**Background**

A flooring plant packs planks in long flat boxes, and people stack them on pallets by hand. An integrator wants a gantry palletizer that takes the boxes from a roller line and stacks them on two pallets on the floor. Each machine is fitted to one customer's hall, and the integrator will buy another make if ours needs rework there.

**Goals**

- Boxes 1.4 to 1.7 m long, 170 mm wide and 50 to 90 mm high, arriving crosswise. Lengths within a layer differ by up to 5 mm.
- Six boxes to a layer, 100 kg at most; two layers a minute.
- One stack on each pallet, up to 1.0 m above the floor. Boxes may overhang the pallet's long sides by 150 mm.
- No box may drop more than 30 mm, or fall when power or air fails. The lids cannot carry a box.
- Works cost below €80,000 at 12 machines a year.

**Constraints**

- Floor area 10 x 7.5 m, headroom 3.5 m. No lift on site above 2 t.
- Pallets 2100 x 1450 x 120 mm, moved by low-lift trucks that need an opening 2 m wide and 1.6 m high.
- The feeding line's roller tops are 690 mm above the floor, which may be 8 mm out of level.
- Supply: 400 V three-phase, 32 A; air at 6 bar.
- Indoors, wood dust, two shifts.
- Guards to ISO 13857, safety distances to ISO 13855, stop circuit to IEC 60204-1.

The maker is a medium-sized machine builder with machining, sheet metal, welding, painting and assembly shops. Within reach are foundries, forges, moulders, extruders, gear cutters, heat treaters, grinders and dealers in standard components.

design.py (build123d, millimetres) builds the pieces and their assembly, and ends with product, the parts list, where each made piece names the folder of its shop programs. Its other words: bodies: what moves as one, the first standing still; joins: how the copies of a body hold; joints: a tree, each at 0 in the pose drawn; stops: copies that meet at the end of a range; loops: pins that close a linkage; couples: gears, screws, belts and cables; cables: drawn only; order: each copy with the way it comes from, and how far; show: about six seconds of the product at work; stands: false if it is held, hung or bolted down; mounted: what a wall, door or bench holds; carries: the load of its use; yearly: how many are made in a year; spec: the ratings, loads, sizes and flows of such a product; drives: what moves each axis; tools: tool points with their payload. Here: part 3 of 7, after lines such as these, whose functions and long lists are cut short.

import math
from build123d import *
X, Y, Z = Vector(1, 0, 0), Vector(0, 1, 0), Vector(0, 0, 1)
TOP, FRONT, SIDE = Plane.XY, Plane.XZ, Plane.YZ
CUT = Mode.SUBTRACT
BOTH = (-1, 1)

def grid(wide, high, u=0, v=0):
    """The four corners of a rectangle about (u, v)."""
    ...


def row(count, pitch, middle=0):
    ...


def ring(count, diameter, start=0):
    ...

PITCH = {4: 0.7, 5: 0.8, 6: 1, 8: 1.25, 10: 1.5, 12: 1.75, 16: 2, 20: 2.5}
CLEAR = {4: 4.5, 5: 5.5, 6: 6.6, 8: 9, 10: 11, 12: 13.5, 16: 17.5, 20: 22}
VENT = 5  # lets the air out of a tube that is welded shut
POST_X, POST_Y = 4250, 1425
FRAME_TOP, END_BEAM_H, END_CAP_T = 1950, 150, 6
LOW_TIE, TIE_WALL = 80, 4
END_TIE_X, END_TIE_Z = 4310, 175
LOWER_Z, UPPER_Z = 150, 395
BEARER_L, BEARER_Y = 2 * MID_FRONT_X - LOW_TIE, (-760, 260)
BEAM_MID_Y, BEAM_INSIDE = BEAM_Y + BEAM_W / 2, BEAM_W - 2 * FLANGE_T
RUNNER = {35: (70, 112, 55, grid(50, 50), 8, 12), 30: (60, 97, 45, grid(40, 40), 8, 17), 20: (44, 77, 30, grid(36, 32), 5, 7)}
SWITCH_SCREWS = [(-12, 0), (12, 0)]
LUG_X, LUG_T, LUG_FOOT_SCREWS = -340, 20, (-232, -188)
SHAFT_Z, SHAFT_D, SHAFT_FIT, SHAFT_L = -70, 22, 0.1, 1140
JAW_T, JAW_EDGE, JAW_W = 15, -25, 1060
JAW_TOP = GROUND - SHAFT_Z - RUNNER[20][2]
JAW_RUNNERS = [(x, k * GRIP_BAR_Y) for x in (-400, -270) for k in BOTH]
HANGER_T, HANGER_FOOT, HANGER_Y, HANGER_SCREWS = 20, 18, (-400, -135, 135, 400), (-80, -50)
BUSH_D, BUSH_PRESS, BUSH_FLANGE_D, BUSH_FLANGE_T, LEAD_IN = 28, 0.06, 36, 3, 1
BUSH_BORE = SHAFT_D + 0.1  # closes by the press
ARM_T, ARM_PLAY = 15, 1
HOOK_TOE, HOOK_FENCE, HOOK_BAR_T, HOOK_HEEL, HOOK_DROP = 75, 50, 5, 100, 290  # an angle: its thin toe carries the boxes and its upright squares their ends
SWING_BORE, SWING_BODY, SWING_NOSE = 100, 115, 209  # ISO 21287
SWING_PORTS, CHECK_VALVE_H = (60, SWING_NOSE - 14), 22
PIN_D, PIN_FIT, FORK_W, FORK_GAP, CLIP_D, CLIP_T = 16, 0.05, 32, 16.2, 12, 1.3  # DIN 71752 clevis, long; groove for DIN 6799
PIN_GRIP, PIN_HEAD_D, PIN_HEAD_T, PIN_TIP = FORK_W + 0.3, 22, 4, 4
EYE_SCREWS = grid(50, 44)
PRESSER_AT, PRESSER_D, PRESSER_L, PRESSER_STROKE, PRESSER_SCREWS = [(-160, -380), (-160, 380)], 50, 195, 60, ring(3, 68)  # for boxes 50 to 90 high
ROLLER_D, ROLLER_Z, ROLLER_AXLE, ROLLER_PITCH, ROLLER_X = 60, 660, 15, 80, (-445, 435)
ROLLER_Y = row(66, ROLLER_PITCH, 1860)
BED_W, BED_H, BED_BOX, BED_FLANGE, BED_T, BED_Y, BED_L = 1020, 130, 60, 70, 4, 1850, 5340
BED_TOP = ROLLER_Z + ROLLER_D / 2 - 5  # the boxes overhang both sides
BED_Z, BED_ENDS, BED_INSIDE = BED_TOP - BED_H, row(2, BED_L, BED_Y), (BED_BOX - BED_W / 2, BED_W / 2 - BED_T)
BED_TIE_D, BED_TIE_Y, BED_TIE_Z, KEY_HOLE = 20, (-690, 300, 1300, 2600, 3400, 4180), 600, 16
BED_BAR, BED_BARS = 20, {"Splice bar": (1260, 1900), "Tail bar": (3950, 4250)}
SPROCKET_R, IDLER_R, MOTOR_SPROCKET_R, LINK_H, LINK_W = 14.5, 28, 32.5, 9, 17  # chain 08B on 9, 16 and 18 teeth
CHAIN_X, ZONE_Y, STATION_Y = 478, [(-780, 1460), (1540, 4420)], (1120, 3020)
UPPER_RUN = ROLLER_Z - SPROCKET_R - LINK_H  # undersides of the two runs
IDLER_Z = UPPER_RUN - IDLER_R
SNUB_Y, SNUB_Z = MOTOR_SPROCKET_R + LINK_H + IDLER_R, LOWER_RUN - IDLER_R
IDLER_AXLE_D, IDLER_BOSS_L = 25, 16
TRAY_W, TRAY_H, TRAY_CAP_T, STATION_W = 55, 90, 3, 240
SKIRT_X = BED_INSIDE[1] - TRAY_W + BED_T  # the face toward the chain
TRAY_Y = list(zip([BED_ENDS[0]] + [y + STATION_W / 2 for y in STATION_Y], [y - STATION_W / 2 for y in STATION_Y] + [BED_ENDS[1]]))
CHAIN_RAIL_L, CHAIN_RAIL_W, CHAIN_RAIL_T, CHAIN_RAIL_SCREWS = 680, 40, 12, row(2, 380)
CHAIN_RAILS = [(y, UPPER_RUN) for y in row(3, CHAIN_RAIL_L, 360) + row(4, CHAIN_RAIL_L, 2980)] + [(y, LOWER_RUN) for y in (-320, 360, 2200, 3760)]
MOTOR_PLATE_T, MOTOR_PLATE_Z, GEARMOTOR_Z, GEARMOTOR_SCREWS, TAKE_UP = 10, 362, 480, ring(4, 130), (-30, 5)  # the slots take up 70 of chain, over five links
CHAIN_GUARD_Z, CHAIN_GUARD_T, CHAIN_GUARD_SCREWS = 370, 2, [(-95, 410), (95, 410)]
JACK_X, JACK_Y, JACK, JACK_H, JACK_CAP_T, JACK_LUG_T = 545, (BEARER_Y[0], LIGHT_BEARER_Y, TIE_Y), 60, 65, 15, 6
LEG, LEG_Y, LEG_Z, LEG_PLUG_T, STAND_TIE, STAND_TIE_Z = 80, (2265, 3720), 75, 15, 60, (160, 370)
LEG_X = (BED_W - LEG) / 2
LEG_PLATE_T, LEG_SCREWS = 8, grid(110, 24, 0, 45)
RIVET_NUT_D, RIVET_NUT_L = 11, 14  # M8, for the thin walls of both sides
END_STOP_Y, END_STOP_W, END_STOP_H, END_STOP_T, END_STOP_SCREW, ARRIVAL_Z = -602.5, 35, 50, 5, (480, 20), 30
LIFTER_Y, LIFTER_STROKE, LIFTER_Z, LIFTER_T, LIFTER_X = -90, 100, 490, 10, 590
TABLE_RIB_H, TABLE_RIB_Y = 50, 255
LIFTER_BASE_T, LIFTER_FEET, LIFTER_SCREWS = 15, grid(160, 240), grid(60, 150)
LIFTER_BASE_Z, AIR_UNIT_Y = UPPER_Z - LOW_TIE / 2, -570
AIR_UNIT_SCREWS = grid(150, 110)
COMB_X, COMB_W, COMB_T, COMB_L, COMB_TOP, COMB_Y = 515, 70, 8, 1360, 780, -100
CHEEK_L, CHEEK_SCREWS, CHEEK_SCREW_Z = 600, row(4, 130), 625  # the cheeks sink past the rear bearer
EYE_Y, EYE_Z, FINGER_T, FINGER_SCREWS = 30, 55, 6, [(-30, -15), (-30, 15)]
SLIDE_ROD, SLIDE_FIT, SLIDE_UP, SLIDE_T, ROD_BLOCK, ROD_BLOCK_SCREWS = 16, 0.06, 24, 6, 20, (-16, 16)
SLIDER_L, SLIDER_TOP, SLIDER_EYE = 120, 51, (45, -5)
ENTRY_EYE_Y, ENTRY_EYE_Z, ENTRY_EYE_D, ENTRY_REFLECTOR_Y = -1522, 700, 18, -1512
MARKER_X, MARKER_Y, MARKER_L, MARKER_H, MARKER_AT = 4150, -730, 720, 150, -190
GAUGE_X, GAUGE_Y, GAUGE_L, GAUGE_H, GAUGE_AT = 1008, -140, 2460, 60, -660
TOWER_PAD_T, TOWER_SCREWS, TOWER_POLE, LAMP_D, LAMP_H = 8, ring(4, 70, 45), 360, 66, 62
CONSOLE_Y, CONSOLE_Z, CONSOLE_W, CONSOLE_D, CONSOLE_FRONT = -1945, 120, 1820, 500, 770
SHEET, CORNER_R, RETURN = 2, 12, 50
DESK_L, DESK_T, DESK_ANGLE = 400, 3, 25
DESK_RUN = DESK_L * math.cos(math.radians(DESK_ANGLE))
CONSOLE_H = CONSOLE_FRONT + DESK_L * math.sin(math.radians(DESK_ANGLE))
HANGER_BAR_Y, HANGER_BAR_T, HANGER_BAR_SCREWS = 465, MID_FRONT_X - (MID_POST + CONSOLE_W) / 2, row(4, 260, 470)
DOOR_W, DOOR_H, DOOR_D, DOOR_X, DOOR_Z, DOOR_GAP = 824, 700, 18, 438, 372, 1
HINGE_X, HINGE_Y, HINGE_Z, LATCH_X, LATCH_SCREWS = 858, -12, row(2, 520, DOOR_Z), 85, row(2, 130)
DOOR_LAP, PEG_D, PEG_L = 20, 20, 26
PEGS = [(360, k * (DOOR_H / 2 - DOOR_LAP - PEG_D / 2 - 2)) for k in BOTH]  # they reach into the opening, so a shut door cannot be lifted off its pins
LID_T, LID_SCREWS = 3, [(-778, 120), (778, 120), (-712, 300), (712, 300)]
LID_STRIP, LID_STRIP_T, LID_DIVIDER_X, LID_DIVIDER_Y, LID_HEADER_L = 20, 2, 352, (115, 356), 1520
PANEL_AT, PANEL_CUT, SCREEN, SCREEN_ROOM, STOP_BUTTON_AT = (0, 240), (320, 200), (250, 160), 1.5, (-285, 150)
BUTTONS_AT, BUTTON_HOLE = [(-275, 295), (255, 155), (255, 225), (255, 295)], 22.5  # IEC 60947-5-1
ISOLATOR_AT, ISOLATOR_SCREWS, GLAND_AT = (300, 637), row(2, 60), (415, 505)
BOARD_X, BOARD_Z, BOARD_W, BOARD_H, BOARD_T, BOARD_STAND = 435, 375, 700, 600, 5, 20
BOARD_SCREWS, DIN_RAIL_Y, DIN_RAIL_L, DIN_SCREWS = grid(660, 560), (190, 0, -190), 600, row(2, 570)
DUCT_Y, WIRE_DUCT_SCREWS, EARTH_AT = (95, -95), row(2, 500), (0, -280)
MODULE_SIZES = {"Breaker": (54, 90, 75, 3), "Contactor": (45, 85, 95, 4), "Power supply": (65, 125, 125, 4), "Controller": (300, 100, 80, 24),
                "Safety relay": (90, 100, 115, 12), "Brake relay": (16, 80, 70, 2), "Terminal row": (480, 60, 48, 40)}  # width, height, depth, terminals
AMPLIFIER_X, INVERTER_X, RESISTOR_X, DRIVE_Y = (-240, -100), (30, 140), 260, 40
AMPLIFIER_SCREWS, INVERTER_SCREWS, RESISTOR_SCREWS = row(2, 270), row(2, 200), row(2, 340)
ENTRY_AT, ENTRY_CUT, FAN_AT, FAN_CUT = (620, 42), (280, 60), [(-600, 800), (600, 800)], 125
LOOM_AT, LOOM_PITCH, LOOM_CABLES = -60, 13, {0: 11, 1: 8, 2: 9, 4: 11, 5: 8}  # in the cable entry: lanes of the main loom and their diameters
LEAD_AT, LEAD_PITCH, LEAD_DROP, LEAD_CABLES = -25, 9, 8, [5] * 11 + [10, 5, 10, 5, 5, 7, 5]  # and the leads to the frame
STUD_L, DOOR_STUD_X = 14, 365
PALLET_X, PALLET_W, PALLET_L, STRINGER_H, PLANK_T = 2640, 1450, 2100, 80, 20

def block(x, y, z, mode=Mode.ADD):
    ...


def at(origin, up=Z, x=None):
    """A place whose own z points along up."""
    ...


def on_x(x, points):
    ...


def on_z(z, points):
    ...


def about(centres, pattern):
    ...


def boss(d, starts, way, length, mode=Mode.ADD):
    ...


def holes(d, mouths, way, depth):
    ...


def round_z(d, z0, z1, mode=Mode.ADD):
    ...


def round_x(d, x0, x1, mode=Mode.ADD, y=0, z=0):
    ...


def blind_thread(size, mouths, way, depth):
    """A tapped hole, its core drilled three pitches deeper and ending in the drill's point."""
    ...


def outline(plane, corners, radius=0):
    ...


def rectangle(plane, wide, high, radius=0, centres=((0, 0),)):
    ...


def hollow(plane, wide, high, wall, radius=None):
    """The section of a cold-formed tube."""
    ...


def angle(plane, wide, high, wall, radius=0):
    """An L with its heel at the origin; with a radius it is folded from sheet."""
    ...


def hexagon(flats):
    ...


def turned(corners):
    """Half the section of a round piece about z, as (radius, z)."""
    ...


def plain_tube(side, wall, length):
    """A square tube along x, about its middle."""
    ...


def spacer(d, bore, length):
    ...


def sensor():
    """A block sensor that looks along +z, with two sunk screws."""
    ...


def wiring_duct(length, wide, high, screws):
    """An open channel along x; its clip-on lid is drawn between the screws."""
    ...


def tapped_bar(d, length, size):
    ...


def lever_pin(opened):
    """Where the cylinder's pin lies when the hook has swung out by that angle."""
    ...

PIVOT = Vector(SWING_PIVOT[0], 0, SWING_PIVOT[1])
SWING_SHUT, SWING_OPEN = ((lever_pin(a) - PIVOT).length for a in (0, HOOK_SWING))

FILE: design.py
def make_jaw_plate():
    half = [(JAW_EDGE, JAW_W / 2), (-410, JAW_W / 2 - 10), (-410, 445), (-235, 445), (-235, 335), (-445, 335), (-445, 150), (-375, 110)]
    with BuildPart() as p:
        extrude(outline(TOP, half + [(x, -y) for x, y in reversed(half)], 18), -JAW_T)
        extrude(rectangle(TOP, 100, 130, 25, [(-175, y) for y in (-230, 0, 230)]), -JAW_T, mode=CUT)
        holes(PRESSER_D + 2, on_z(0, PRESSER_AT), -Z, JAW_T)
        holes(5, on_z(0, about(PRESSER_AT, PRESSER_SCREWS)), -Z, JAW_T)
        holes(CLEAR[5], on_z(0, about(JAW_RUNNERS, RUNNER[20][3])), -Z, JAW_T)
        holes(8, on_z(0, [(x, y) for x in HANGER_SCREWS for y in HANGER_Y] + about([(PIVOT.X, 0)], EYE_SCREWS)), -Z, JAW_T)
        holes(CLEAR[10], [(LUG_X, y, 0) for y in LUG_FOOT_SCREWS], -Z, JAW_T)
    return p.part


def make_hook_hanger():
    nose, top = -JAW_EDGE - 1, JAW_TOP + HANGER_FOOT
    with BuildPart() as p:
        with BuildSketch(FRONT):
            Polygon((-95, JAW_TOP), (-nose, JAW_TOP), (-nose, 0), (nose, 0), (nose, 30), (-4, top), (-95, top), align=None)
            Circle(nose)
        extrude(amount=HANGER_T / 2, both=True)
        holes(BUSH_D, [(0, -HANGER_T / 2, 0)], Y, HANGER_T)
        holes(CLEAR[8], [(x, 0, top) for x in HANGER_SCREWS], -Z, HANGER_FOOT)
    return p.part


def make_hook_bush():
    seat, flange, bore, lead = (BUSH_D + BUSH_PRESS) / 2, BUSH_FLANGE_D / 2, BUSH_BORE / 2, LEAD_IN / 2
    with BuildPart() as p:
        revolve(turned([(bore, lead - HANGER_T), (bore + lead, -HANGER_T), (seat - lead, -HANGER_T), (seat, lead - HANGER_T), (seat, 0), (flange, 0), (flange, BUSH_FLANGE_T),
                        (bore + lead, BUSH_FLANGE_T), (bore, BUSH_FLANGE_T - lead)]), Axis.Z)
    return p.part


def make_hook_shaft():
    with BuildPart() as p:
        boss(SHAFT_D - SHAFT_FIT, [(0, -SHAFT_L / 2, 0)], Y, SHAFT_L)  # ground from bright bar
        chamfer(p.edges().filter_by(GeomType.CIRCLE), LEAD_IN)
    return p.part


def make_hook_arm():
    """It is welded to the back of the hook bar, and nothing of it hangs lower."""
    knee = (-HOOK_HEEL, HOOK_FENCE - HOOK_DROP + 15)
    with BuildPart() as p:
        with BuildSketch(FRONT) as sketch:
            Polygon((26, 0), (40 - HOOK_HEEL, -HOOK_DROP), (-HOOK_HEEL, -HOOK_DROP), knee, (-26, 0), align=None)
            fillet(sketch.vertices().sort_by_distance((40 - HOOK_HEEL, -HOOK_DROP, 0))[0], 25)
            Circle(27)
        extrude(amount=ARM_T / 2, both=True)
        holes(SHAFT_D, [(0, -ARM_T / 2, 0)], Y, ARM_T)
        holes(PIN_D, [lever_pin(0) - Y * ARM_T / 2], Y, ARM_T)
        holes(6, [(0, 0, 0)], X, 27)
    return p.part


def make_hook_bar():
    with BuildPart() as p:
        extrude(angle(SIDE, HOOK_TOE, HOOK_FENCE, HOOK_BAR_T), SHAFT_L / 2, both=True)
    return p.part


def make_cylinder_eye():
    sole = JAW_TOP - JAW_T - PIVOT.Z
    with BuildPart() as p:
        block(70, 64, (sole - 10, sole))
        with BuildSketch(FRONT):
            Polygon((-PIN_D, 0), (PIN_D, 0), (18, sole - 10), (-34, sole - 10), align=None)
            Circle(PIN_D)
        extrude(amount=PIN_D / 2, both=True)
        holes(PIN_D, [(0, -PIN_D / 2, 0)], Y, PIN_D)
        holes(CLEAR[8], on_z(sole, EYE_SCREWS), -Z, 10)
    return p.part


def make_hook_cylinder():
    """With its rear fork on the origin; the fork is drawn like the rod's clevis."""
    with BuildPart() as p:
        extrude(rectangle(SIDE.offset(42), SWING_BODY, SWING_BODY, 16), SWING_NOSE - 42)
        boss(36, [(SWING_PORTS[0] + 5, SWING_BODY / 2, 0)], Y, 28)  # end lock: a sprung bolt drops into the piston when the hook is swung in
        boss(20, [(x, -SWING_BODY / 2, 0) for x in SWING_PORTS], -Y, CHECK_VALVE_H)  # piloted check valves, screwed into the ports
        block((-PIN_D, 42), FORK_W, FORK_W)
        block((-PIN_D, 30), FORK_GAP, FORK_W, CUT)
        holes(PIN_D, [(0, -FORK_W / 2, 0)], Y, FORK_W)
        round_x(SWING_BORE, 60, 80 + SWING_OPEN - SWING_SHUT, CUT)
        round_x(25.1, 60, SWING_NOSE, CUT)
    return p.part


def make_hook_piston_rod():
    """With its clevis on the origin."""
    piston = 60 - SWING_SHUT
    with BuildPart() as p:
        round_x(SWING_BORE - 0.1, piston, piston + 20)
        round_x(25, piston, -72)
        block((-74, PIN_D), FORK_W, FORK_W)
        block((-64, PIN_D), FORK_GAP, FORK_W, CUT)
        holes(PIN_D, [(0, -FORK_W / 2, 0)], Y, FORK_W)
    return p.part


def make_clevis_pin():
    r, head, groove, end = (PIN_D - PIN_FIT) / 2, PIN_HEAD_D / 2, -PIN_GRIP - CLIP_T - 0.1, -PIN_GRIP - PIN_TIP
    with BuildPart() as p:
        revolve(turned([(0, end), (r - 0.8, end), (r, end + 0.8), (r, groove), (CLIP_D / 2, groove), (CLIP_D / 2, -PIN_GRIP), (r, -PIN_GRIP), (r, 0), (head, 0), (head, PIN_HEAD_T), (0, PIN_HEAD_T)]), Axis.Z)
    return p.part


def make_presser_cylinder():
    with BuildPart() as p:
        round_z(84, 0, 8)
        round_z(PRESSER_D, -PRESSER_L, 22)
        round_z(40, 15 - PRESSER_L, 30 - PRESSER_L + PRESSER_STROKE, CUT)
        round_z(16.1, -PRESSER_L, 15 - PRESSER_L, CUT)
        holes(CLEAR[5], on_z(0, PRESSER_SCREWS), Z, 8)
    return p.part


def make_presser_pad():
    piston = 15 - PRESSER_L + PRESSER_STROKE
    with BuildPart() as p:
        round_z(39.9, piston, piston + 15)
        round_z(16, -PRESSER_L - 10, piston)
        round_z(PRESSER_D - 2, -PRESSER_L - 25, -PRESSER_L - 10)
    return p.part


# ---------------------------------------------------------------- conveyor


AXLE_ENDS = [(y, ROLLER_Z) for y in ROLLER_Y] + [(y, BED_TIE_Z) for y in BED_TIE_Y]
RAIL_SCREW_HOLES = [(y + s, z - CHAIN_RAIL_T / 2) for y, z in CHAIN_RAILS for s in CHAIN_RAIL_SCREWS]


def on_bed_side(x, points):
    """From places in the cell to a side, whose upper outer edge runs through the origin."""
    return [(x, y - BED_Y, z - BED_TOP) for y, z in points]


def rivet_nut_holes(side):
    holes(RIVET_NUT_D, on_bed_side(0, about([(y, BED_Z) for y in LEG_Y], LEG_SCREWS)), -side * X, BED_T)
    holes(RIVET_NUT_D, [(side * (END_STOP_SCREW[0] - BED_W / 2), END_STOP_Y - END_STOP_SCREW[1] - BED_Y, 0)], -Z, BED_T)


def make_left_bed_side():
    """A tube; the screws of rollers and ties go in through its outer wall. With both screws out, a roller lifts out alone."""
    with BuildPart() as p:
        extrude(Pos(BED_BOX / 2, 0, -BED_H / 2) * hollow(FRONT, BED_BOX, BED_H, BED_T), BED_L / 2, both=True)
        holes(KEY_HOLE, on_bed_side(0, AXLE_ENDS), X, BED_T)
        holes(CLEAR[8], on_bed_side(BED_BOX, AXLE_ENDS), -X, BED_T)
        rivet_nut_holes(-1)
    return p.part


def make_right_bed_side():
    """An angle, whose flange covers the sprockets to within 5 of the rollers."""
    with BuildPart() as p:
        extrude(angle(FRONT, -BED_FLANGE, -BED_H, BED_T), BED_L / 2, both=True)
        holes(CLEAR[8], on_bed_side(0, AXLE_ENDS), -X, BED_T)
        holes(CLEAR[6], on_bed_side(0, RAIL_SCREW_HOLES), -X, BED_T)
        rivet_nut_holes(1)
    return p.part


def make_rivet_nut():
    """Its flush head and the bulge that is drawn up behind the wall are left out."""
    with BuildPart() as p:
        round_z(RIVET_NUT_D, -RIVET_NUT_L, 0)
        round_z(8, -RIVET_NUT_L, 0, CUT)
    return p.part


def chain_tray(k):
    """Closes the right side round the chain, up to the rollers' hubs. Its heel runs along y from its front end."""
    y0, y1 = TRAY_Y[k]
    own = lambda ys, z: [(0, y - y0, z - BED_Z) for y in ys if y0 < y < y1]
    with BuildPart() as p:
        extrude(angle(FRONT, TRAY_W, TRAY_H, BED_T), y0 - y1)
        holes(BED_TIE_D + 2, own(BED_TIE_Y, BED_TIE_Z), X, BED_T)
        holes(CLEAR[12], own(sum(ZONE_Y, ()), IDLER_Z), X, BED_T)
    return p.part


def make_front_chain_tray():
    return chain_tray(0)


def make_middle_chain_tray():
    return chain_tray(1)


def make_rear_chain_tray():
    return chain_tray(2)


def make_tray_cap():
    with BuildPart() as p:
        extrude(rectangle(TOP, BED_FLANGE, BED_H, 3), TRAY_CAP_T)
    return p.part


def bed_bar(name):
    with BuildPart() as p:
        block((-BED_BAR, 0), BED_BARS[name], (-BED_BAR, 0))
    return p.part


def make_splice_bar():
    return bed_bar("Splice bar")


def make_tail_bar():
    return bed_bar("Tail bar")


def make_idler_boss():
    with BuildPart() as p:
        round_x(IDLER_AXLE_D, -IDLER_BOSS_L, 0)
        round_x(12, -IDLER_BOSS_L, 0, CUT)
    return p.part


IDLER_AXLE_X = (SKIRT_X - CHAIN_X, BED_INSIDE[1] - IDLER_BOSS_L - CHAIN_X)


def make_idler_axle():
    with BuildPart() as p:
        round_x(IDLER_AXLE_D, *IDLER_AXLE_X)
        round_x(IDLER_AXLE_D + 6, -3, 3)  # inner ring of the bearing
        round_x(12.2, *IDLER_AXLE_X, CUT)
    return p.part


def make_idler():
    with BuildPart() as p:
        round_x(2 * IDLER_R, -4, 4)
        round_x(42, -6, 6)
        round_x(IDLER_AXLE_D + 0.1, -6, 6, CUT)
        round_x(IDLER_AXLE_D + 6.1, -3.1, 3.1, CUT)
    return p.part


def make_chain_rail():
    """Its back lies on x = 0, and the chain runs in its groove, on z = 0."""
    with BuildPart() as p:
        block((-CHAIN_RAIL_W, 0), CHAIN_RAIL_L - 2, (-CHAIN_RAIL_T, 2))
        with Locations((CHAIN_X - BED_INSIDE[1], 0, 2)):
            Box(LINK_W + 1, CHAIN_RAIL_L, 4, mode=CUT)
        holes(6, [(0, y, -CHAIN_RAIL_T / 2) for y in CHAIN_RAIL_SCREWS], -X, 14)
    return p.part


def make_motor_plate():
    """Fills the gap between two trays, with its face toward the chain on x = 0. The geared motor slides down its slots to tighten the chain."""
    slide, middle = TAKE_UP[1] - TAKE_UP[0], GEARMOTOR_Z + sum(TAKE_UP) / 2
    with BuildPart() as p:
        block((-MOTOR_PLATE_T, 0), STATION_W, (MOTOR_PLATE_Z, BED_Z + TRAY_H))
        with BuildSketch(SIDE):
            for wide, centres in ((34, [(0, 0)]), (CLEAR[8], GEARMOTOR_SCREWS)):
                with Locations(*about([(0, middle)], centres)):
                    SlotCenterToCenter(slide, wide, rotation=90)
        extrude(amount=-MOTOR_PLATE_T, mode=CUT)
        holes(12, [(0, k * SNUB_Y, SNUB_Z) for k in BOTH], -X, MOTOR_PLATE_T)
        holes(6, on_x(0, CHAIN_GUARD_SCREWS), -X, MOTOR_PLATE_T)
    return p.part


def make_chain_guard():
    """Shuts in the loop of the chain between the motor plate and the conveyor's side; its outer face is on x = 0."""
    t, deep, top = CHAIN_GUARD_T, SKIRT_X + 1 - BED_W / 2, BED_Z - 1
    half, foot = STATION_W / 2 - 2 * t, CHAIN_GUARD_Z + 2 * t
    with BuildPart() as p:
        block((-t, 0), 2 * half, (foot, top))
        for k in BOTH:
            extrude(Pos(0, k * STATION_W / 2, foot + 1) * angle(TOP, deep, -k * (2 * t + 1), t, t), top - foot - 1)
        extrude(Pos(0, 0, CHAIN_GUARD_Z) * angle(FRONT, deep, 2 * t + 1, t, t), half - 1, both=True)
        holes(CLEAR[6], on_x(0, CHAIN_GUARD_SCREWS), -X, t)
    return p.part


def make_guard_spacer():
    return spacer(20, CLEAR[8], BED_W / 2 - CHAIN_GUARD_T - SKIRT_X)


def make_bed_tie():
    return tapped_bar(BED_TIE_D, BED_INSIDE[1] - BED_INSIDE[0], 8)


AXLE_THREAD, HUB_END = 20, CHAIN_X + 10


def make_roller_axle():
    with BuildPart() as p:
        round_x(ROLLER_AXLE, *BED_INSIDE)
        for x0, x1 in ((ROLLER_X[0] - 4, ROLLER_X[0] - 0.2), (HUB_END + 0.2, HUB_END + 4)):  # inner rings of the bearings
            round_x(20, x0, x1)
        for x, way in zip(BED_INSIDE, (X, -X)):
            holes(8, [(x, 0, 0)], way, AXLE_THREAD)
    return p.part


def roller_shell():
    """Tube, bearing caps and a sprocket, whose tips are 29 across."""
    r, hub, bore, (x0, x1) = ROLLER_D / 2, SPROCKET_R - 3, ROLLER_AXLE / 2 + 0.05, ROLLER_X
    teeth = [(CHAIN_X - 4, hub), (CHAIN_X - 4, SPROCKET_R), (CHAIN_X + 4, SPROCKET_R), (CHAIN_X + 4, hub)]
    with BuildPart() as p:
        revolve(outline(TOP, [(x0, bore), (x0, r), (x1, r), (x1, hub), *teeth, (HUB_END, hub), (HUB_END, bore)]), Axis.X)
        revolve(rectangle(TOP, x1 - x0 - 20, r - 10, 0, [((x0 + x1) / 2, r / 2 + 3.5)]), Axis.X, mode=CUT)
    return p.part


def make_roller():
    return roller_shell()


def make_lagged_roller():
    return roller_shell()


def zone_rollers(k):
    return [n for n, y in enumerate(ROLLER_Y) if ZONE_Y[k][0] < y < ZONE_Y[k][1]]


def zone_chain(k):
    """A closed chain in the side plane, about the foot of its drive station. The teeth of the rollers' sprockets reach into its links."""
    front, rear = (y - STATION_Y[k] for y in ZONE_Y[k])
    with BuildPart() as p:
        with BuildSketch(SIDE):
            for out, mode in ((LINK_H, Mode.ADD), (0.02, CUT)):
                end, loop, snub = IDLER_R + out, MOTOR_SPROCKET_R + out, IDLER_R + LINK_H + 0.02 - out
                with Locations(((front + rear) / 2, IDLER_Z)):
                    SlotCenterToCenter(rear - front, 2 * end, mode=mode)
                neck = [(SNUB_Y, IDLER_Z), (SNUB_Y, SNUB_Z), (loop, SNUB_Z), (loop, GEARMOTOR_Z)]
                with BuildSketch(mode=Mode.PRIVATE) as drop:
                    Polygon(*[(-y, z) for y, z in neck], *reversed(neck), align=None)
                    with Locations((0, GEARMOTOR_Z)):
                        Circle(loop)
                    with Locations(*[(i * SNUB_Y, SNUB_Z) for i in BOTH]):
                        Circle(snub, mode=CUT)
                add(drop.sketch, mode=mode)
        extrude(amount=LINK_W / 2, both=True)
        block(LINK_W, (front, rear), (UPPER_RUN + LINK_H, UPPER_RUN + LINK_H + 2))
        holes(2 * SPROCKET_R + 0.04, [(-LINK_W / 2, ROLLER_Y[n] - STATION_Y[k], ROLLER_Z) for n in zone_rollers(k)], X, LINK_W)
    return p.part


def make_layer_chain():
    return zone_chain(0)


def make_feed_chain():
    return zone_chain(1)


def make_jack_post():
    with BuildPart() as p:
        extrude(hollow(TOP, JACK, JACK, TIE_WALL), JACK_H)
        holes(VENT, [(0, JACK / 2, JACK_H / 2)], -Y, TIE_WALL)
    return p.part


def threaded_cap(side, thick):
    with BuildPart() as p:
        extrude(rectangle(TOP, side, side, 2.5 * TIE_WALL), thick)
        round_z(16, 0, thick, CUT)
    return p.part


def make_jack_cap():
    return threaded_cap(JACK, JACK_CAP_T)


def make_jack_lug():
    with BuildPart() as p:
        extrude(angle(SIDE, 60, 60, JACK_LUG_T), 40, both=True)
        holes(CLEAR[16], [(0, JACK_X - BED_W / 2, 0)], Z, JACK_LUG_T)
    return p.part


def make_leg():
    with BuildPart() as p:
        extrude(hollow(TOP, LEG, LEG, TIE_WALL), BED_Z - LEG_Z)
    return p.part


def make_leg_plug():
    return threaded_cap(LEG, LEG_PLUG_T)


def make_leg_plate():
    with BuildPart() as p:
        extrude(outline(SIDE, [(-80, 85), (-80, 0), (-25, -110), (25, -110), (80, 0), (80, 85)], 8), LEG_PLATE_T)
        holes(CLEAR[8], on_x(0, LEG_SCREWS), X, LEG_PLATE_T)
    return p.part


def make_levelling_foot():
    with BuildPart() as p:
        revolve(turned([(0, 0), (55, 0), (55, 8), (20, 22), (8, 22), (8, 120), (0, 120)]), Axis.Z)
        extrude(Pos(0, 0, 22) * hexagon(24), 12)
    return p.part


def make_stand_cross_tie():
    return plain_tube(STAND_TIE, TIE_WALL, 2 * LEG_X - LEG)


def make_stand_long_tie():
    return plain_tube(STAND_TIE, TIE_WALL, LEG_Y[1] - LEG_Y[0] - LEG)


def make_gearmotor():
    """Its face flange lies on x = 0."""
    with BuildPart() as p:
        round_x(160, -15, 0)
        extrude(rectangle(SIDE, 130, 150, 30), -140)
        round_x(150, -370, -140)
        round_x(160, -440, -370)  # fan cowl
        block((-310, -200), (-125, -65), 100)  # terminal box
        round_x(25.1, -95, 0, CUT)
        round_x(41, -75.1, -54.9, CUT)
        round_x(110, -355, -155, CUT)
        holes(8, on_x(0, GEARMOTOR_SCREWS), -X, 14)
    return p.part


def make_gearmotor_shaft():
    with BuildPart() as p:
        round_x(25, -93, 57)
        round_x(40, -75, -55)
        block((25, 55), (0, 15.5), 8)  # key
    return p.part


def make_motor_sprocket():
    with BuildPart() as p:
        round_x(2 * MOTOR_SPROCKET_R, -4, 4)
        round_x(50, 4, 24)
        round_x(25, -4, 24, CUT)
        block((-4, 24), (0, 15.8), 8, CUT)
        holes(8, [(16, -25, 0)], Y, 15)
    return p.part


def make_tail_plate():
    with BuildPart() as p:
        extrude(outline(SIDE, [(0, 75), (0, 0), (50, -45), (170, -45), (170, 75)], 10), BED_T)
    return p.part


def make_end_stop():
    with BuildPart() as p:
        extrude(angle(SIDE, END_STOP_W, END_STOP_H, END_STOP_T), BED_W / 2, both=True)
        holes(CLEAR[8], [(k * END_STOP_SCREW[0], END_STOP_SCREW[1], 0) for k in BOTH], Z, END_STOP_T)
        holes(4, [(x, 0, ARRIVAL_Z) for x, _ in SWITCH_SCREWS], Y, END_STOP_T)
        holes(12, [(0, 0, ARRIVAL_Z)], Y, END_STOP_T)
    return p.part


def make_arrival_sensor():
    """Screwed on by its face. Its lens looks along +z, through the end stop at the boxes."""
    with BuildPart() as p:
        extrude(rectangle(TOP, 40, 26, 3), -30)
        round_z(11, 0, END_STOP_T - 1)
        holes(CLEAR[4], on_z(0, SWITCH_SCREWS), -Z, 30)
        holes(8, on_z(-20, SWITCH_SCREWS), -Z, 10)
    return p.part


def make_box_counter():
    return sensor()


def make_lifter_base():
    reach = BEARER_Y[1] - BEARER_Y[0] + 40
    with BuildPart() as p:
        extrude(rectangle(TOP, 200, reach, 10, [(0, sum(BEARER_Y) / 2 - LIFTER_Y)]), -LIFTER_BASE_T)
        extrude(rectangle(TOP, 120, 218, 10), -LIFTER_BASE_T, mode=CUT)
        holes(10, on_z(0, LIFTER_FEET), -Z, LIFTER_BASE_T)
        holes(6, on_z(0, about([(0, AIR_UNIT_Y - LIFTER_Y)], AIR_UNIT_SCREWS)), -Z, LIFTER_BASE_T)
    return p.part


def make_air_unit():
    with BuildPart() as p:
        extrude(rectangle(TOP, 170, 130, 6), 3)
        block(120, 70, (3, 90))
        boss(44, [(-30, 0, 90)], Z, 60)  # regulator
        boss(36, [(30, 0, 90)], Z, 45)  # solenoids
        holes(21, [(-60, 0, 50)], X, 16)  # inlet G1/2
        holes(CLEAR[6], on_z(0, AIR_UNIT_SCREWS), Z, 3)
    return p.part


def make_lifter_cylinder():
    """A guided cylinder of bore 100 that hangs by its flange."""
    with BuildPart() as p:
        extrude(rectangle(TOP, 112, 210, 10), -170)
        extrude(rectangle(TOP, 190, 270, 10), 10)
        round_z(100, -150, -150 + LIFTER_STROKE + 25, CUT)
        round_z(30.1, -50, 10, CUT)
        holes(30.1, [(0, y, 10) for y in row(2, 150)], -Z, 175)
        holes(CLEAR[10], on_z(0, LIFTER_FEET), Z, 10)
    return p.part


LIFTER_RISE = LIFTER_Z - LIFTER_BASE_Z


def make_lifter_piston():
    with BuildPart() as p:
        extrude(rectangle(TOP.offset(LIFTER_RISE), 98, 190, 8), -22)
        round_z(30, -50, LIFTER_RISE - 22)
        round_z(99.9, -150 + LIFTER_STROKE, -125 + LIFTER_STROKE)
        boss(30, [(0, y, -60) for y in row(2, 150)], Z, LIFTER_RISE + 40)
        holes(10, on_z(LIFTER_RISE, LIFTER_SCREWS), -Z, 18)
    return p.part


def make_lifter_table():
    with BuildPart() as p:
        block(2 * LIFTER_X, 580, (0, LIFTER_T))
        extrude(rectangle(TOP, 400, 170, 30, grid(620, 270)), LIFTER_T, mode=CUT)
        holes(CLEAR[10], on_z(0, LIFTER_SCREWS), Z, LIFTER_T)
    return p.part


def make_table_rib():
    with BuildPart() as p:
        block(2 * LIFTER_X, LIFTER_T, (0, TABLE_RIB_H))
    return p.part


def make_lifter_cheek():
    with BuildPart() as p:
        extrude(rectangle(SIDE, CHEEK_L, 170, 10, [(0, 75)]), LIFTER_T)
        holes(CLEAR[10], [(0, y, CHEEK_SCREW_Z - LIFTER_Z) for y in CHEEK_SCREWS], X, LIFTER_T)
    return p.part


def make_comb_carrier():
    with BuildPart() as p:
        extrude(rectangle(SIDE, 480, 140, 8, [(0, 45)]), -LIFTER_T)
        holes(10, [(0, y, 0) for y in CHEEK_SCREWS], -X, LIFTER_T)
    return p.part


def make_comb_web():
    with BuildPart() as p:
        block((-COMB_T, 0), COMB_L, (-60, 0))
    return p.part


def make_lifter_comb():
    """Its notches stand opposite the rollers' axles."""
    notches = [(0, y - COMB_Y) for y in ROLLER_Y if abs(y - COMB_Y) < COMB_L / 2]
    with BuildPart() as p:
        block((0, COMB_W), COMB_L, (-COMB_T, 0))
        extrude(rectangle(TOP, 50, 40, 10, notches), -COMB_T, mode=CUT)
    return p.part


# ---------------------------------------------------------------- sensors and signal tower


def finger(wide, drop):
    """Hangs over the edge of a low tie, which lies toward -x."""
    with BuildPart() as p:
        extrude(angle(FRONT, -LOW_TIE + 10, -drop, FINGER_T, 8), wide / 2, both=True)
        holes(CLEAR[4], [(-LOW_TIE / 2 - FINGER_T, y, 0) for _, y in FINGER_SCREWS], -Z, FINGER_T)
        holes(4, [(0, y, 25 - drop) for y, _ in SWITCH_SCREWS], -X, FINGER_T)
    return p.part


SENSOR_DROP, REFLECTOR_DROP = (z + LOW_TIE / 2 + FINGER_T - EYE_Z + 25 for z in (LOWER_Z, END_TIE_Z))


def make_sensor_finger():
    return finger(60, SENSOR_DROP)


def make_reflector_finger():
    return finger(100, REFLECTOR_DROP)


def make_pallet_sensor():
    return sensor()


def make_reflector():
    with BuildPart() as p:
        extrude(rectangle(TOP, 50, 36, 5), 6)
        holes(CLEAR[4], on_z(0, SWITCH_SCREWS), Z, 6)
    return p.part


def make_entry_reflector():
    return make_reflector()


def make_entry_sensor():
    """A threaded barrel that looks along +z, out of the console's side."""
    with BuildPart() as p:
        round_z(ENTRY_EYE_D, -30, 22)
        extrude(hexagon(24), 5)
    return p.part


def make_entry_sensor_nut():
    with BuildPart() as p:
        extrude(hexagon(24), -5)
        round_z(ENTRY_EYE_D, -5, 0, CUT)
    return p.part


def slide_plate(length, high):
    """The rod runs along x over z = 0; the upper edge, at +y, is welded to the frame."""
    with BuildPart() as p:
        block(length, (-30, high - 30), (-SLIDE_T, 0))
        holes(5, [(x, y, 0) for x in row(2, length - 2 * ROD_BLOCK) for y in ROD_BLOCK_SCREWS], -Z, SLIDE_T)
    return p.part


def make_marker_plate():
    return slide_plate(MARKER_L, MARKER_H)


def make_gauge_plate():
    return slide_plate(GAUGE_L, GAUGE_H)


def slide_rod(length):
    with BuildPart() as p:
        round_x(SLIDE_ROD - SLIDE_FIT, ROD_BLOCK - length / 2 - 2, length / 2 - ROD_BLOCK + 2)
    return p.part


def make_marker_rod():
    return slide_rod(MARKER_L)


def make_gauge_rod():
    return slide_rod(GAUGE_L)

def make_rod_block():
    """A blind seat, open toward -x, shuts the rod in."""
    with BuildPart() as p:
        block(ROD_BLOCK, 50, (0, 40))
        holes(SLIDE_ROD, [(-ROD_BLOCK / 2, 0, SLIDE_UP)], X, ROD_BLOCK / 2 + 2.5)
        with Locations(at((2.5, 0, SLIDE_UP), X)):
            Cone(SLIDE_ROD / 2, 0, 0.3 * SLIDE_ROD, align=(Align.CENTER, Align.CENTER, Align.MIN), mode=CUT)
        holes(CLEAR[5], [(0, y, 0) for y in ROD_BLOCK_SCREWS], Z, 40)
    return p.part


def make_sensor_slider():
    """Tapped underneath for a marker laser, and on its face for the gauge's sensor."""
    with BuildPart() as p:
        block(SLIDER_L, (-35, 25), (1, SLIDER_TOP))
        holes(SLIDE_ROD, [(-SLIDER_L / 2, 0, SLIDE_UP)], X, SLIDER_L)
        holes(8, [(0, 0, SLIDE_UP)], Z, SLIDER_TOP - SLIDE_UP)
        blind_thread(4, [(x, -35, 30) for x, _ in SWITCH_SCREWS], Y, 12)
        blind_thread(4, [(SLIDER_EYE[0], SLIDER_EYE[1] + y, SLIDER_TOP) for y, _ in SWITCH_SCREWS], -Z, 12)
    return p.part


def make_slider_knob():
    with BuildPart() as p:
        revolve(turned([(0, 0), (4, 0), (4, 26), (10, 26), (10, 38), (25, 44), (25, 54), (0, 56)]), Axis.Z)
        holes(14, on_z(38, ring(6, 58)), Z, 20)
    return p.part


def make_slide_sensor():
    return sensor()


def make_marker_laser():
    return sensor()


def make_tower_pad():
    with BuildPart() as p:
        extrude(rectangle(TOP, 100, 76, 10), TOWER_PAD_T)
        holes(5, on_z(0, TOWER_SCREWS), Z, TOWER_PAD_T)
    return p.part


def make_tower_pole():
    with BuildPart() as p:
        revolve(turned([(0, 0), (45, 0), (45, 6), (25, 6), (22, 40), (15, 45), (15, TOWER_POLE - 90), (LAMP_D / 2, TOWER_POLE - 70), (LAMP_D / 2, TOWER_POLE), (0, TOWER_POLE)]), Axis.Z)
        holes(CLEAR[5], on_z(0, TOWER_SCREWS), Z, 6)
    return p.part


def lamp_tier():
    with BuildPart() as p:
        round_z(LAMP_D, 0, LAMP_H)
        chamfer(p.edges().filter_by(GeomType.CIRCLE), 2)
        round_z(LAMP_D - 8, 3, LAMP_H - 3, CUT)
    return p.part


def make_green_lamp():
    return lamp_tier()


def make_amber_lamp():
    return lamp_tier()


def make_red_lamp():
    return lamp_tier()


def make_tower_cap():
    with BuildPart() as p:
        round_z(LAMP_D, 0, 14)
        fillet(p.edges().group_by(Axis.Z)[-1], 6)
    return p.part


# ---------------------------------------------------------------- console


def console_side(side):
    """Its rounded front corner stands on the origin."""
    bend = CORNER_R + SHEET + 2
    shape = [(0, 0), (CONSOLE_D, 0), (CONSOLE_D, CONSOLE_H), (DESK_RUN, CONSOLE_H), (bend, CONSOLE_FRONT + bend * math.tan(math.radians(DESK_ANGLE))), (bend, CONSOLE_FRONT), (0, CONSOLE_FRONT)]
    with BuildPart() as p:
        extrude(angle(TOP, -side * RETURN, CONSOLE_D, SHEET, CORNER_R), CONSOLE_H)
        extrude(outline(SIDE, shape), RETURN, both=True, mode=Mode.INTERSECT)
        holes(CLEAR[8], [(0, HANGER_BAR_Y, z) for z in HANGER_BAR_SCREWS], -side * X, SHEET)
        holes(ENTRY_EYE_D + 0.5, [(0, ENTRY_EYE_Y - CONSOLE_Y, ENTRY_EYE_Z - CONSOLE_Z)], -side * X, SHEET)
        if side > 0:
            holes(14, on_x(0, [ISOLATOR_AT]), -X, SHEET)
            holes(CLEAR[4], on_x(0, about([ISOLATOR_AT], [(0, z) for z in ISOLATOR_SCREWS])), -X, SHEET)
            holes(25.5, on_x(0, [GLAND_AT]), -X, SHEET)
    return p.part


def make_left_console_side():
    return console_side(-1)


def make_right_console_side():
    return console_side(1)


def make_console_floor():
    with BuildPart() as p:
        block(CONSOLE_W - 2 * SHEET, (SHEET, CONSOLE_D - SHEET), (0, SHEET))
        fillet(p.edges().filter_by(Axis.Z).group_by(Axis.Y)[0], CORNER_R)
    return p.part


def make_console_back():
    with BuildPart() as p:
        block(CONSOLE_W - 2 * SHEET, (-SHEET, 0), (0, CONSOLE_H))
        extrude(rectangle(FRONT, *ENTRY_CUT, 10, [ENTRY_AT]), SHEET, mode=CUT)
        extrude(rectangle(FRONT, FAN_CUT, FAN_CUT, 0, FAN_AT), SHEET, mode=CUT)
    return p.part


def make_console_front():
    with BuildPart() as p:
        block(CONSOLE_W - 2 * RETURN, (0, SHEET), (0, CONSOLE_FRONT))
        extrude(rectangle(FRONT, DOOR_W - 2 * DOOR_LAP, DOOR_H - 2 * DOOR_LAP, 8, [(k * DOOR_X, DOOR_Z) for k in BOTH]), -SHEET, mode=CUT)
    return p.part


def make_console_top():
    with BuildPart() as p:
        block(CONSOLE_W, (DESK_RUN - CONSOLE_D, 0), (0, DESK_T))
    return p.part


def make_desk():
    with BuildPart() as p:
        block(CONSOLE_W, (0, DESK_L), (0, DESK_T))
        extrude(rectangle(TOP, 700, 270, 10, [(0, 225)]), DESK_T, mode=CUT)
        holes(CLEAR[6], on_z(0, LID_SCREWS), Z, DESK_T)
    return p.part


def make_desk_lid():
    with BuildPart() as p:
        extrude(rectangle(TOP, CONSOLE_W - 80, 345, 12, [(0, 210)]), LID_T)
        extrude(rectangle(TOP, *PANEL_CUT, 0, [PANEL_AT]), LID_T, mode=CUT)
        holes(BUTTON_HOLE, on_z(0, BUTTONS_AT + [STOP_BUTTON_AT]), Z, LID_T)
        holes(CLEAR[6], on_z(0, LID_SCREWS), Z, LID_T)
    return p.part


def lid_strip(length):
    with BuildPart() as p:
        block(length, LID_STRIP, (0, LID_STRIP_T))
    return p.part


def make_lid_header():
    return lid_strip(LID_HEADER_L)


def make_lid_divider():
    return lid_strip(LID_DIVIDER_Y[1] - LID_DIVIDER_Y[0])


def make_hanger_bar():
    with BuildPart() as p:
        block((0, HANGER_BAR_T), 40, (40, 900))
        holes(8, [(0, 0, z) for z in HANGER_BAR_SCREWS], X, HANGER_BAR_T)
    return p.part


def make_lid_screw():
    with BuildPart() as p:
        round_z(44, 0, 10)
        chamfer(p.edges().group_by(Axis.Z)[-1], 2)
        block(4, 30, (6, 10), CUT)
        round_z(6, -12, 0)
    return p.part


def make_lid_nut():
    with BuildPart() as p:
        extrude(hexagon(11), 5)
        round_z(6, 0, 5, CUT)
    return p.part


def make_earth_stud():
    """With its cable lug and nut."""
    with BuildPart() as p:
        round_z(20, 0, 4)
        extrude(Pos(0, 0, 4) * hexagon(10), 5)
        round_z(6, 0, STUD_L)
    return p.part


def barbs(wide, high, wall):
    """Spring catches on two sides of a body that snaps into a cut-out from +z."""
    for k in BOTH:
        extrude(outline(SIDE, [(k * (high / 2 - 2), -wall - 0.05), (k * (high / 2 + 0.6), -wall - 0.05), (k * (high / 2 - 2), -wall - 9)]), wide / 4, both=True)


def make_touch_panel():
    with BuildPart() as p:
        extrude(rectangle(TOP, 345, 225, 8), 7)
        block(*[size + 2 * SCREEN_ROOM for size in SCREEN], (5, 7), CUT)
        block(PANEL_CUT[0] - 1, PANEL_CUT[1] - 0.4, (-45, 0))
        barbs(*PANEL_CUT, LID_T)
    return p.part


def make_touch_screen():
    with BuildPart() as p:
        block(*SCREEN, (5, 6.5))
    return p.part


def make_push_button():
    with BuildPart() as p:
        extrude(rectangle(TOP, 36, 52, 4, [(0, 6)]), 2)
        round_z(30, 0, 10)
        round_z(23, 0, 13)
        round_z(22, -20, 0)
    return p.part


def make_stop_button():
    with BuildPart() as p:
        revolve(turned([(0, -20), (11, -20), (11, 1), (16, 1), (16, 22), (30, 24), (30, 32), (20, 40), (0, 42)]), Axis.Z)
    return p.part


def make_stop_collar():
    with BuildPart() as p:
        round_z(110, 0, 1)
        round_z(BUTTON_HOLE, 0, 1, CUT)
    return p.part


def make_contact_block():
    with BuildPart() as p:
        round_z(32, -10, 0)
        block(30, 30, (-55, -10))
        round_z(22, -20, 0, CUT)
    return p.part


def make_isolator():
    with BuildPart() as p:
        extrude(rectangle(TOP, 76, 76, 5), -80)
        holes(4, [(0, y, 0) for y in ISOLATOR_SCREWS], -Z, 14)
    return p.part


def make_isolator_handle():
    with BuildPart() as p:
        extrude(rectangle(TOP, 100, 100, 30), 8)
        round_z(46, 0, 16)
        round_z(12, -SHEET, 0)  # shaft to the switch
        block(56, 14, (0, 40))
        holes(CLEAR[4], [(0, y, 0) for y in ISOLATOR_SCREWS], Z, 8)
    return p.part


def make_gland():
    with BuildPart() as p:
        extrude(hexagon(30), 6)
        round_z(29, 0, 30)
        fillet(p.edges().group_by(Axis.Z)[-1], 5)
        round_z(25, -12, 0)
        round_z(16.2, -12, 30, CUT)
    return p.part


def make_mains_plug():
    """IEC 60309, lying along x with its cable at x = 0."""
    with BuildPart() as p:
        revolve(outline(TOP, [(0, 0), (0, 16), (-30, 20), (-60, 36), (-125, 36), (-125, 31), (-170, 31), (-170, 28), (-130, 28), (-130, 0)]), Axis.X)
        boss(6, on_x(-130, ring(5, 30)), -X, 36)
    return p.part


def make_gland_nut():
    with BuildPart() as p:
        extrude(hexagon(32), -6)
        round_z(25, -6, 0, CUT)
    return p.part


def loom_lane(n):
    return Vector(n % 2 - 0.5, 0, n // 2 - 1) * LOOM_PITCH


def make_cable_entry():
    with BuildPart() as p:
        extrude(rectangle(TOP, ENTRY_CUT[0] + 20, ENTRY_CUT[1] + 20, 14), 6)
        extrude(rectangle(TOP, ENTRY_CUT[0] - 0.4, ENTRY_CUT[1] - 0.4, 10), -12)
        barbs(*ENTRY_CUT, SHEET)
        for level, deep in ((2, 4), (-2, -10)):
            extrude(rectangle(TOP.offset(level), ENTRY_CUT[0] - 12, ENTRY_CUT[1] - 14, 8), deep, mode=CUT)
        for n, d in LOOM_CABLES.items():  # each cable is gripped in a hole of its own
            holes(d, [(LOOM_AT + loom_lane(n).X, -loom_lane(n).Z, -2)], Z, 4)
        for n, d in enumerate(LEAD_CABLES):
            holes(d, [(LEAD_AT + n * LEAD_PITCH, LEAD_DROP, -2)], Z, 4)
    return p.part


def louvred_filter(deep):
    with BuildPart() as p:
        extrude(rectangle(TOP, FAN_CUT + 24, FAN_CUT + 24, 6), 6)
        block(FAN_CUT - 0.4, FAN_CUT - 0.4, (-deep, 0))
        barbs(FAN_CUT, FAN_CUT, SHEET)
        extrude(rectangle(TOP, 105, 8, 0, [(0, y) for y in row(8, 14)]), deep, both=True, mode=CUT)
    return p.part


def make_filter_fan():
    return louvred_filter(60)


def make_outlet_filter():
    return louvred_filter(20)


def make_door():
    """A tray with its face on z = 0 and its lock toward -x."""
    bend = 2 * SHEET
    wide, high = DOOR_W - 2 * bend, DOOR_H - 2 * bend
    with BuildPart() as p:
        block(wide, high, (-SHEET, 0))
        for turn, reach, length in ((0, DOOR_W, high), (90, DOOR_H, wide), (180, DOOR_W, high), (270, DOOR_H, wide)):
            extrude(Rot(0, 0, turn) * Pos(reach / 2, 0) * angle(FRONT, -bend - 1, -DOOR_D, SHEET, SHEET), length / 2 - 1, both=True)
        holes(20, [(LATCH_X - DOOR_X, 0, 0)], -Z, SHEET)
        holes(CLEAR[5], [(LATCH_X - DOOR_X, y, 0) for y in LATCH_SCREWS], -Z, SHEET)
        holes(CLEAR[6], on_z(0, PEGS), -Z, SHEET)
    return p.part


def make_door_peg():
    with BuildPart() as p:
        round_z(PEG_D, -PEG_L, 0)
        blind_thread(6, [(0, 0, 0)], -Z, 12)
    return p.part


def make_chart_holder():
    with BuildPart() as p:
        extrude(outline(TOP, [(-200, 160), (-200, 0), (200, 0), (200, 160), (182, 160), (182, 18), (-182, 18), (-182, 160)], 3), SHEET)
    return p.part


def make_hinge_pin():
    """The lower half of a weld-on hinge."""
    with BuildPart() as p:
        round_z(14, -40, 0)
        block(4, (0, -HINGE_Y), (-40, 0))
        round_z(8, 0, 30)
    return p.part


def make_hinge_socket():
    with BuildPart() as p:
        round_z(14, 0, 40)
        block((DOOR_X + DOOR_W / 2 - HINGE_X, 0), 4, (0, 40))
        round_z(8.1, 0, 31, CUT)
    return p.part


def make_lock_plate():
    with BuildPart() as p:
        extrude(rectangle(TOP, 46, 180, 22), 12)
        round_z(19.6, -16, 0)
        round_z(12.1, -16, 12, CUT)
        holes(5, [(0, y, 0) for y in LATCH_SCREWS], Z, 10)
    return p.part


LATCH_DEEP = DOOR_D + DOOR_GAP + SHEET + 0.2


def make_lock_handle():
    with BuildPart() as p:
        extrude(rectangle(TOP.offset(12.1), 24, 110, 11), 14)
        round_z(12, -LATCH_DEEP, 12.1)
        block(8, 8, (-LATCH_DEEP - 3.8, -LATCH_DEEP))
        holes(5, [(0, 0, -LATCH_DEEP - 3.8)], Z, 12)
    return p.part


def make_lock_cam():
    with BuildPart() as p:
        extrude(rectangle(TOP.offset(-LATCH_DEEP), 68, 20, 9, [(-22, 0)]), -4)
        block(8.05, 8.05, (-LATCH_DEEP - 4, -LATCH_DEEP), CUT)
    return p.part


def make_board_bar():
    with BuildPart() as p:
        block(BOARD_STAND, BOARD_H, (-BOARD_STAND, 0))
        holes(8, [(0, y, 0) for _, y in BOARD_SCREWS[:2]], -Z, BOARD_STAND)
    return p.part


def mounting_board(screws):
    with BuildPart() as p:
        extrude(rectangle(TOP, BOARD_W, BOARD_H, 5), -BOARD_T)
        holes(CLEAR[8], on_z(0, BOARD_SCREWS), -Z, BOARD_T)
        holes(5, on_z(0, screws + [EARTH_AT]), -Z, BOARD_T)
    return p.part


DIN_RAIL_HOLES = [(x, y) for y in DIN_RAIL_Y for x in DIN_SCREWS]
WIRE_DUCT_HOLES = [(x, y) for y in DUCT_Y for x in WIRE_DUCT_SCREWS]
DRIVE_HOLES = [(x, DRIVE_Y + y) for xs, ys in ((AMPLIFIER_X, AMPLIFIER_SCREWS), (INVERTER_X, INVERTER_SCREWS), ([RESISTOR_X], RESISTOR_SCREWS)) for x in xs for y in ys]


def make_control_board():
    return mounting_board(DIN_RAIL_HOLES + WIRE_DUCT_HOLES)


def make_drive_board():
    return mounting_board(DRIVE_HOLES)


def make_mounting_rail():
    """EN 60715, 35 x 7.5."""
    half = [(13.5, 0), (13.5, 6.5), (17.5, 6.5), (17.5, 7.5), (12.5, 7.5), (12.5, 1)]
    with BuildPart() as p:
        extrude(outline(SIDE, half + [(-y, z) for y, z in reversed(half)]), DIN_RAIL_L / 2, both=True)
        holes(CLEAR[5], [(x, 0, 0) for x in DIN_SCREWS], Z, 1)
    return p.part


def make_wiring_duct():
    with BuildPart() as p:
        add(wiring_duct(DIN_RAIL_L, 40, 60, WIRE_DUCT_SCREWS))
        extrude(rectangle(FRONT, DIN_RAIL_L / 3 - 8, 48, 0, [(x, 30) for x in row(3, DIN_RAIL_L / 3)]), 20, both=True, mode=CUT)  # slots
    return p.part


def rail_module(wide, high, deep, ways):
    """A unit that snaps on the rail, with a row of terminals on each shoulder."""
    with BuildPart() as p:
        block(wide, high, (7.5, 0.7 * deep))
        block(wide, 0.55 * high, (7.5, deep))
        for k in BOTH:
            extrude(outline(SIDE, [(k * y, z) for y, z in ((17.55, 7.5), (17.55, 6.45), (16.9, 6.45), (18.5, 3), (19.5, 3), (19.5, 7.5))]), wide / 2, both=True)
        holes(4, [(x, k * 0.39 * high, 0.7 * deep) for x in row(ways, wide / ways) for k in BOTH], -Z, 6)
    return p.part


def make_breaker():
    return rail_module(*MODULE_SIZES["Breaker"])


def make_contactor():
    return rail_module(*MODULE_SIZES["Contactor"])


def make_power_supply():
    return rail_module(*MODULE_SIZES["Power supply"])


def make_controller():
    return rail_module(*MODULE_SIZES["Controller"])


def make_safety_relay():
    return rail_module(*MODULE_SIZES["Safety relay"])


def make_brake_relay():
    return rail_module(*MODULE_SIZES["Brake relay"])


def make_terminal_row():
    return rail_module(*MODULE_SIZES["Terminal row"])


def panel_unit(wide, screws, deep):
    """A drive on a finned heat sink, with a lug above and below."""
    high = screws[1] - screws[0]
    with BuildPart() as p:
        block(wide, high + 20, (0, 3))
        block(wide, high - 24, (0, deep))
        extrude(rectangle(FRONT, 6, 0.3 * deep, 0, [(x, 0.15 * deep + 5) for x in row(int(wide / 12) - 1, 12)]), high / 2, both=True, mode=CUT)
        block(0.5 * wide, (0.15 * high, 0.3 * high), (deep - 2, deep), CUT)
        holes(CLEAR[5], [(0, y, 0) for y in screws], Z, 3)
    return p.part


def make_servo_drive():
    return panel_unit(110, AMPLIFIER_SCREWS, 205)


def make_inverter():
    return panel_unit(90, INVERTER_SCREWS, 150)


def make_braking_resistor():
    return panel_unit(60, RESISTOR_SCREWS, 60)


# ---------------------------------------------------------------- pallet


def make_pallet():
    with BuildPart() as p:
        extrude(rectangle(TOP, PALLET_W, 180, 0, [(0, y) for y in row(5, (PALLET_L - 180) / 4)]), PLANK_T)
        extrude(rectangle(TOP.offset(PLANK_T), 50, PALLET_L, 0, [(x, 0) for x in row(3, (PALLET_W - 50) / 2)]), STRINGER_H)
        deck = TOP.offset(PLANK_T + STRINGER_H)
        extrude(rectangle(deck, PALLET_W, 130, 0, [(0, y) for y in row(8, 205)]), PLANK_T)
        extrude(rectangle(deck, PALLET_W, 190, 0, [(0, y) for y in row(2, PALLET_L - 190)]), PLANK_T)
    return p.part


# ---------------------------------------------------------------- what each piece is, and where its copies stand

PIECES, PLACES = {}, {}
GREEN, BED_GREEN, BRIGHT_GREEN, YELLOW, OLIVE = "#4f6a2c paint", "#2c6a3c paint", "#12901a paint", "#a8a41a paint", "#8f8c18 paint"
ORANGE, RED, MAROON, PINK, PURPLE = "#a0481c paint", "#8c120e paint", "#6a3032 paint", "#a04878 paint", "#6a44a0 paint"
BLUE, TEAL, NAVY, SLATE, TAN = "#1684b0 paint", "#1c6c84 paint", "#14286e paint", "#4a5c70 paint", "#d8c08c paint"
GREY, DARK, CABINET, BEIGE = "#9a9a9a paint", "#45484c paint", "#7e7b70 paint", "#b0ae98 paint"
BLACK, ZINC = "black plastic", "zinc steel"


def made(name, finish, places, material="mild steel S235", folder=None):
    PIECES[name] = {"folder": folder or name.lower().replace(" ", "_"), "material": material, "finish": finish}
    PLACES[name] = places


def bought(name, what, places, finish=None, material="steel", **more):
    PIECES[name] = {"bought": what, **({"finish": finish, "material": material} if finish else {}), **more}
    PLACES[name] = places


def heads(frames, points, up):
    """Screws whose heads face up, on the same points of each frame."""
    return [frame * at(point, up) for frame in frames for point in points]


def within(frames, places):
    return [frame * place for frame in frames for place in places]


def thread(size, mouths, way, depth, male=False, pitch=None):
    return [{"male": male, "d": size, "pitch": pitch or PITCH[size], "from": list(Vector(m)), "to": list(Vector(m) + way * depth)} for m in mouths]


TURNED = Rot(0, 0, 180)
ALUMINIUM, SHEET_STEEL = "aluminium 6061-T6", "steel DC01"

# End frames
FEET = [Pos(i * POST_X, k * POST_Y) for i in BOTH for k in BOTH]
BEAM_PADS = [Pos(i * POST_X, BEAM_MID_Y, FRAME_TOP) for i in BOTH]
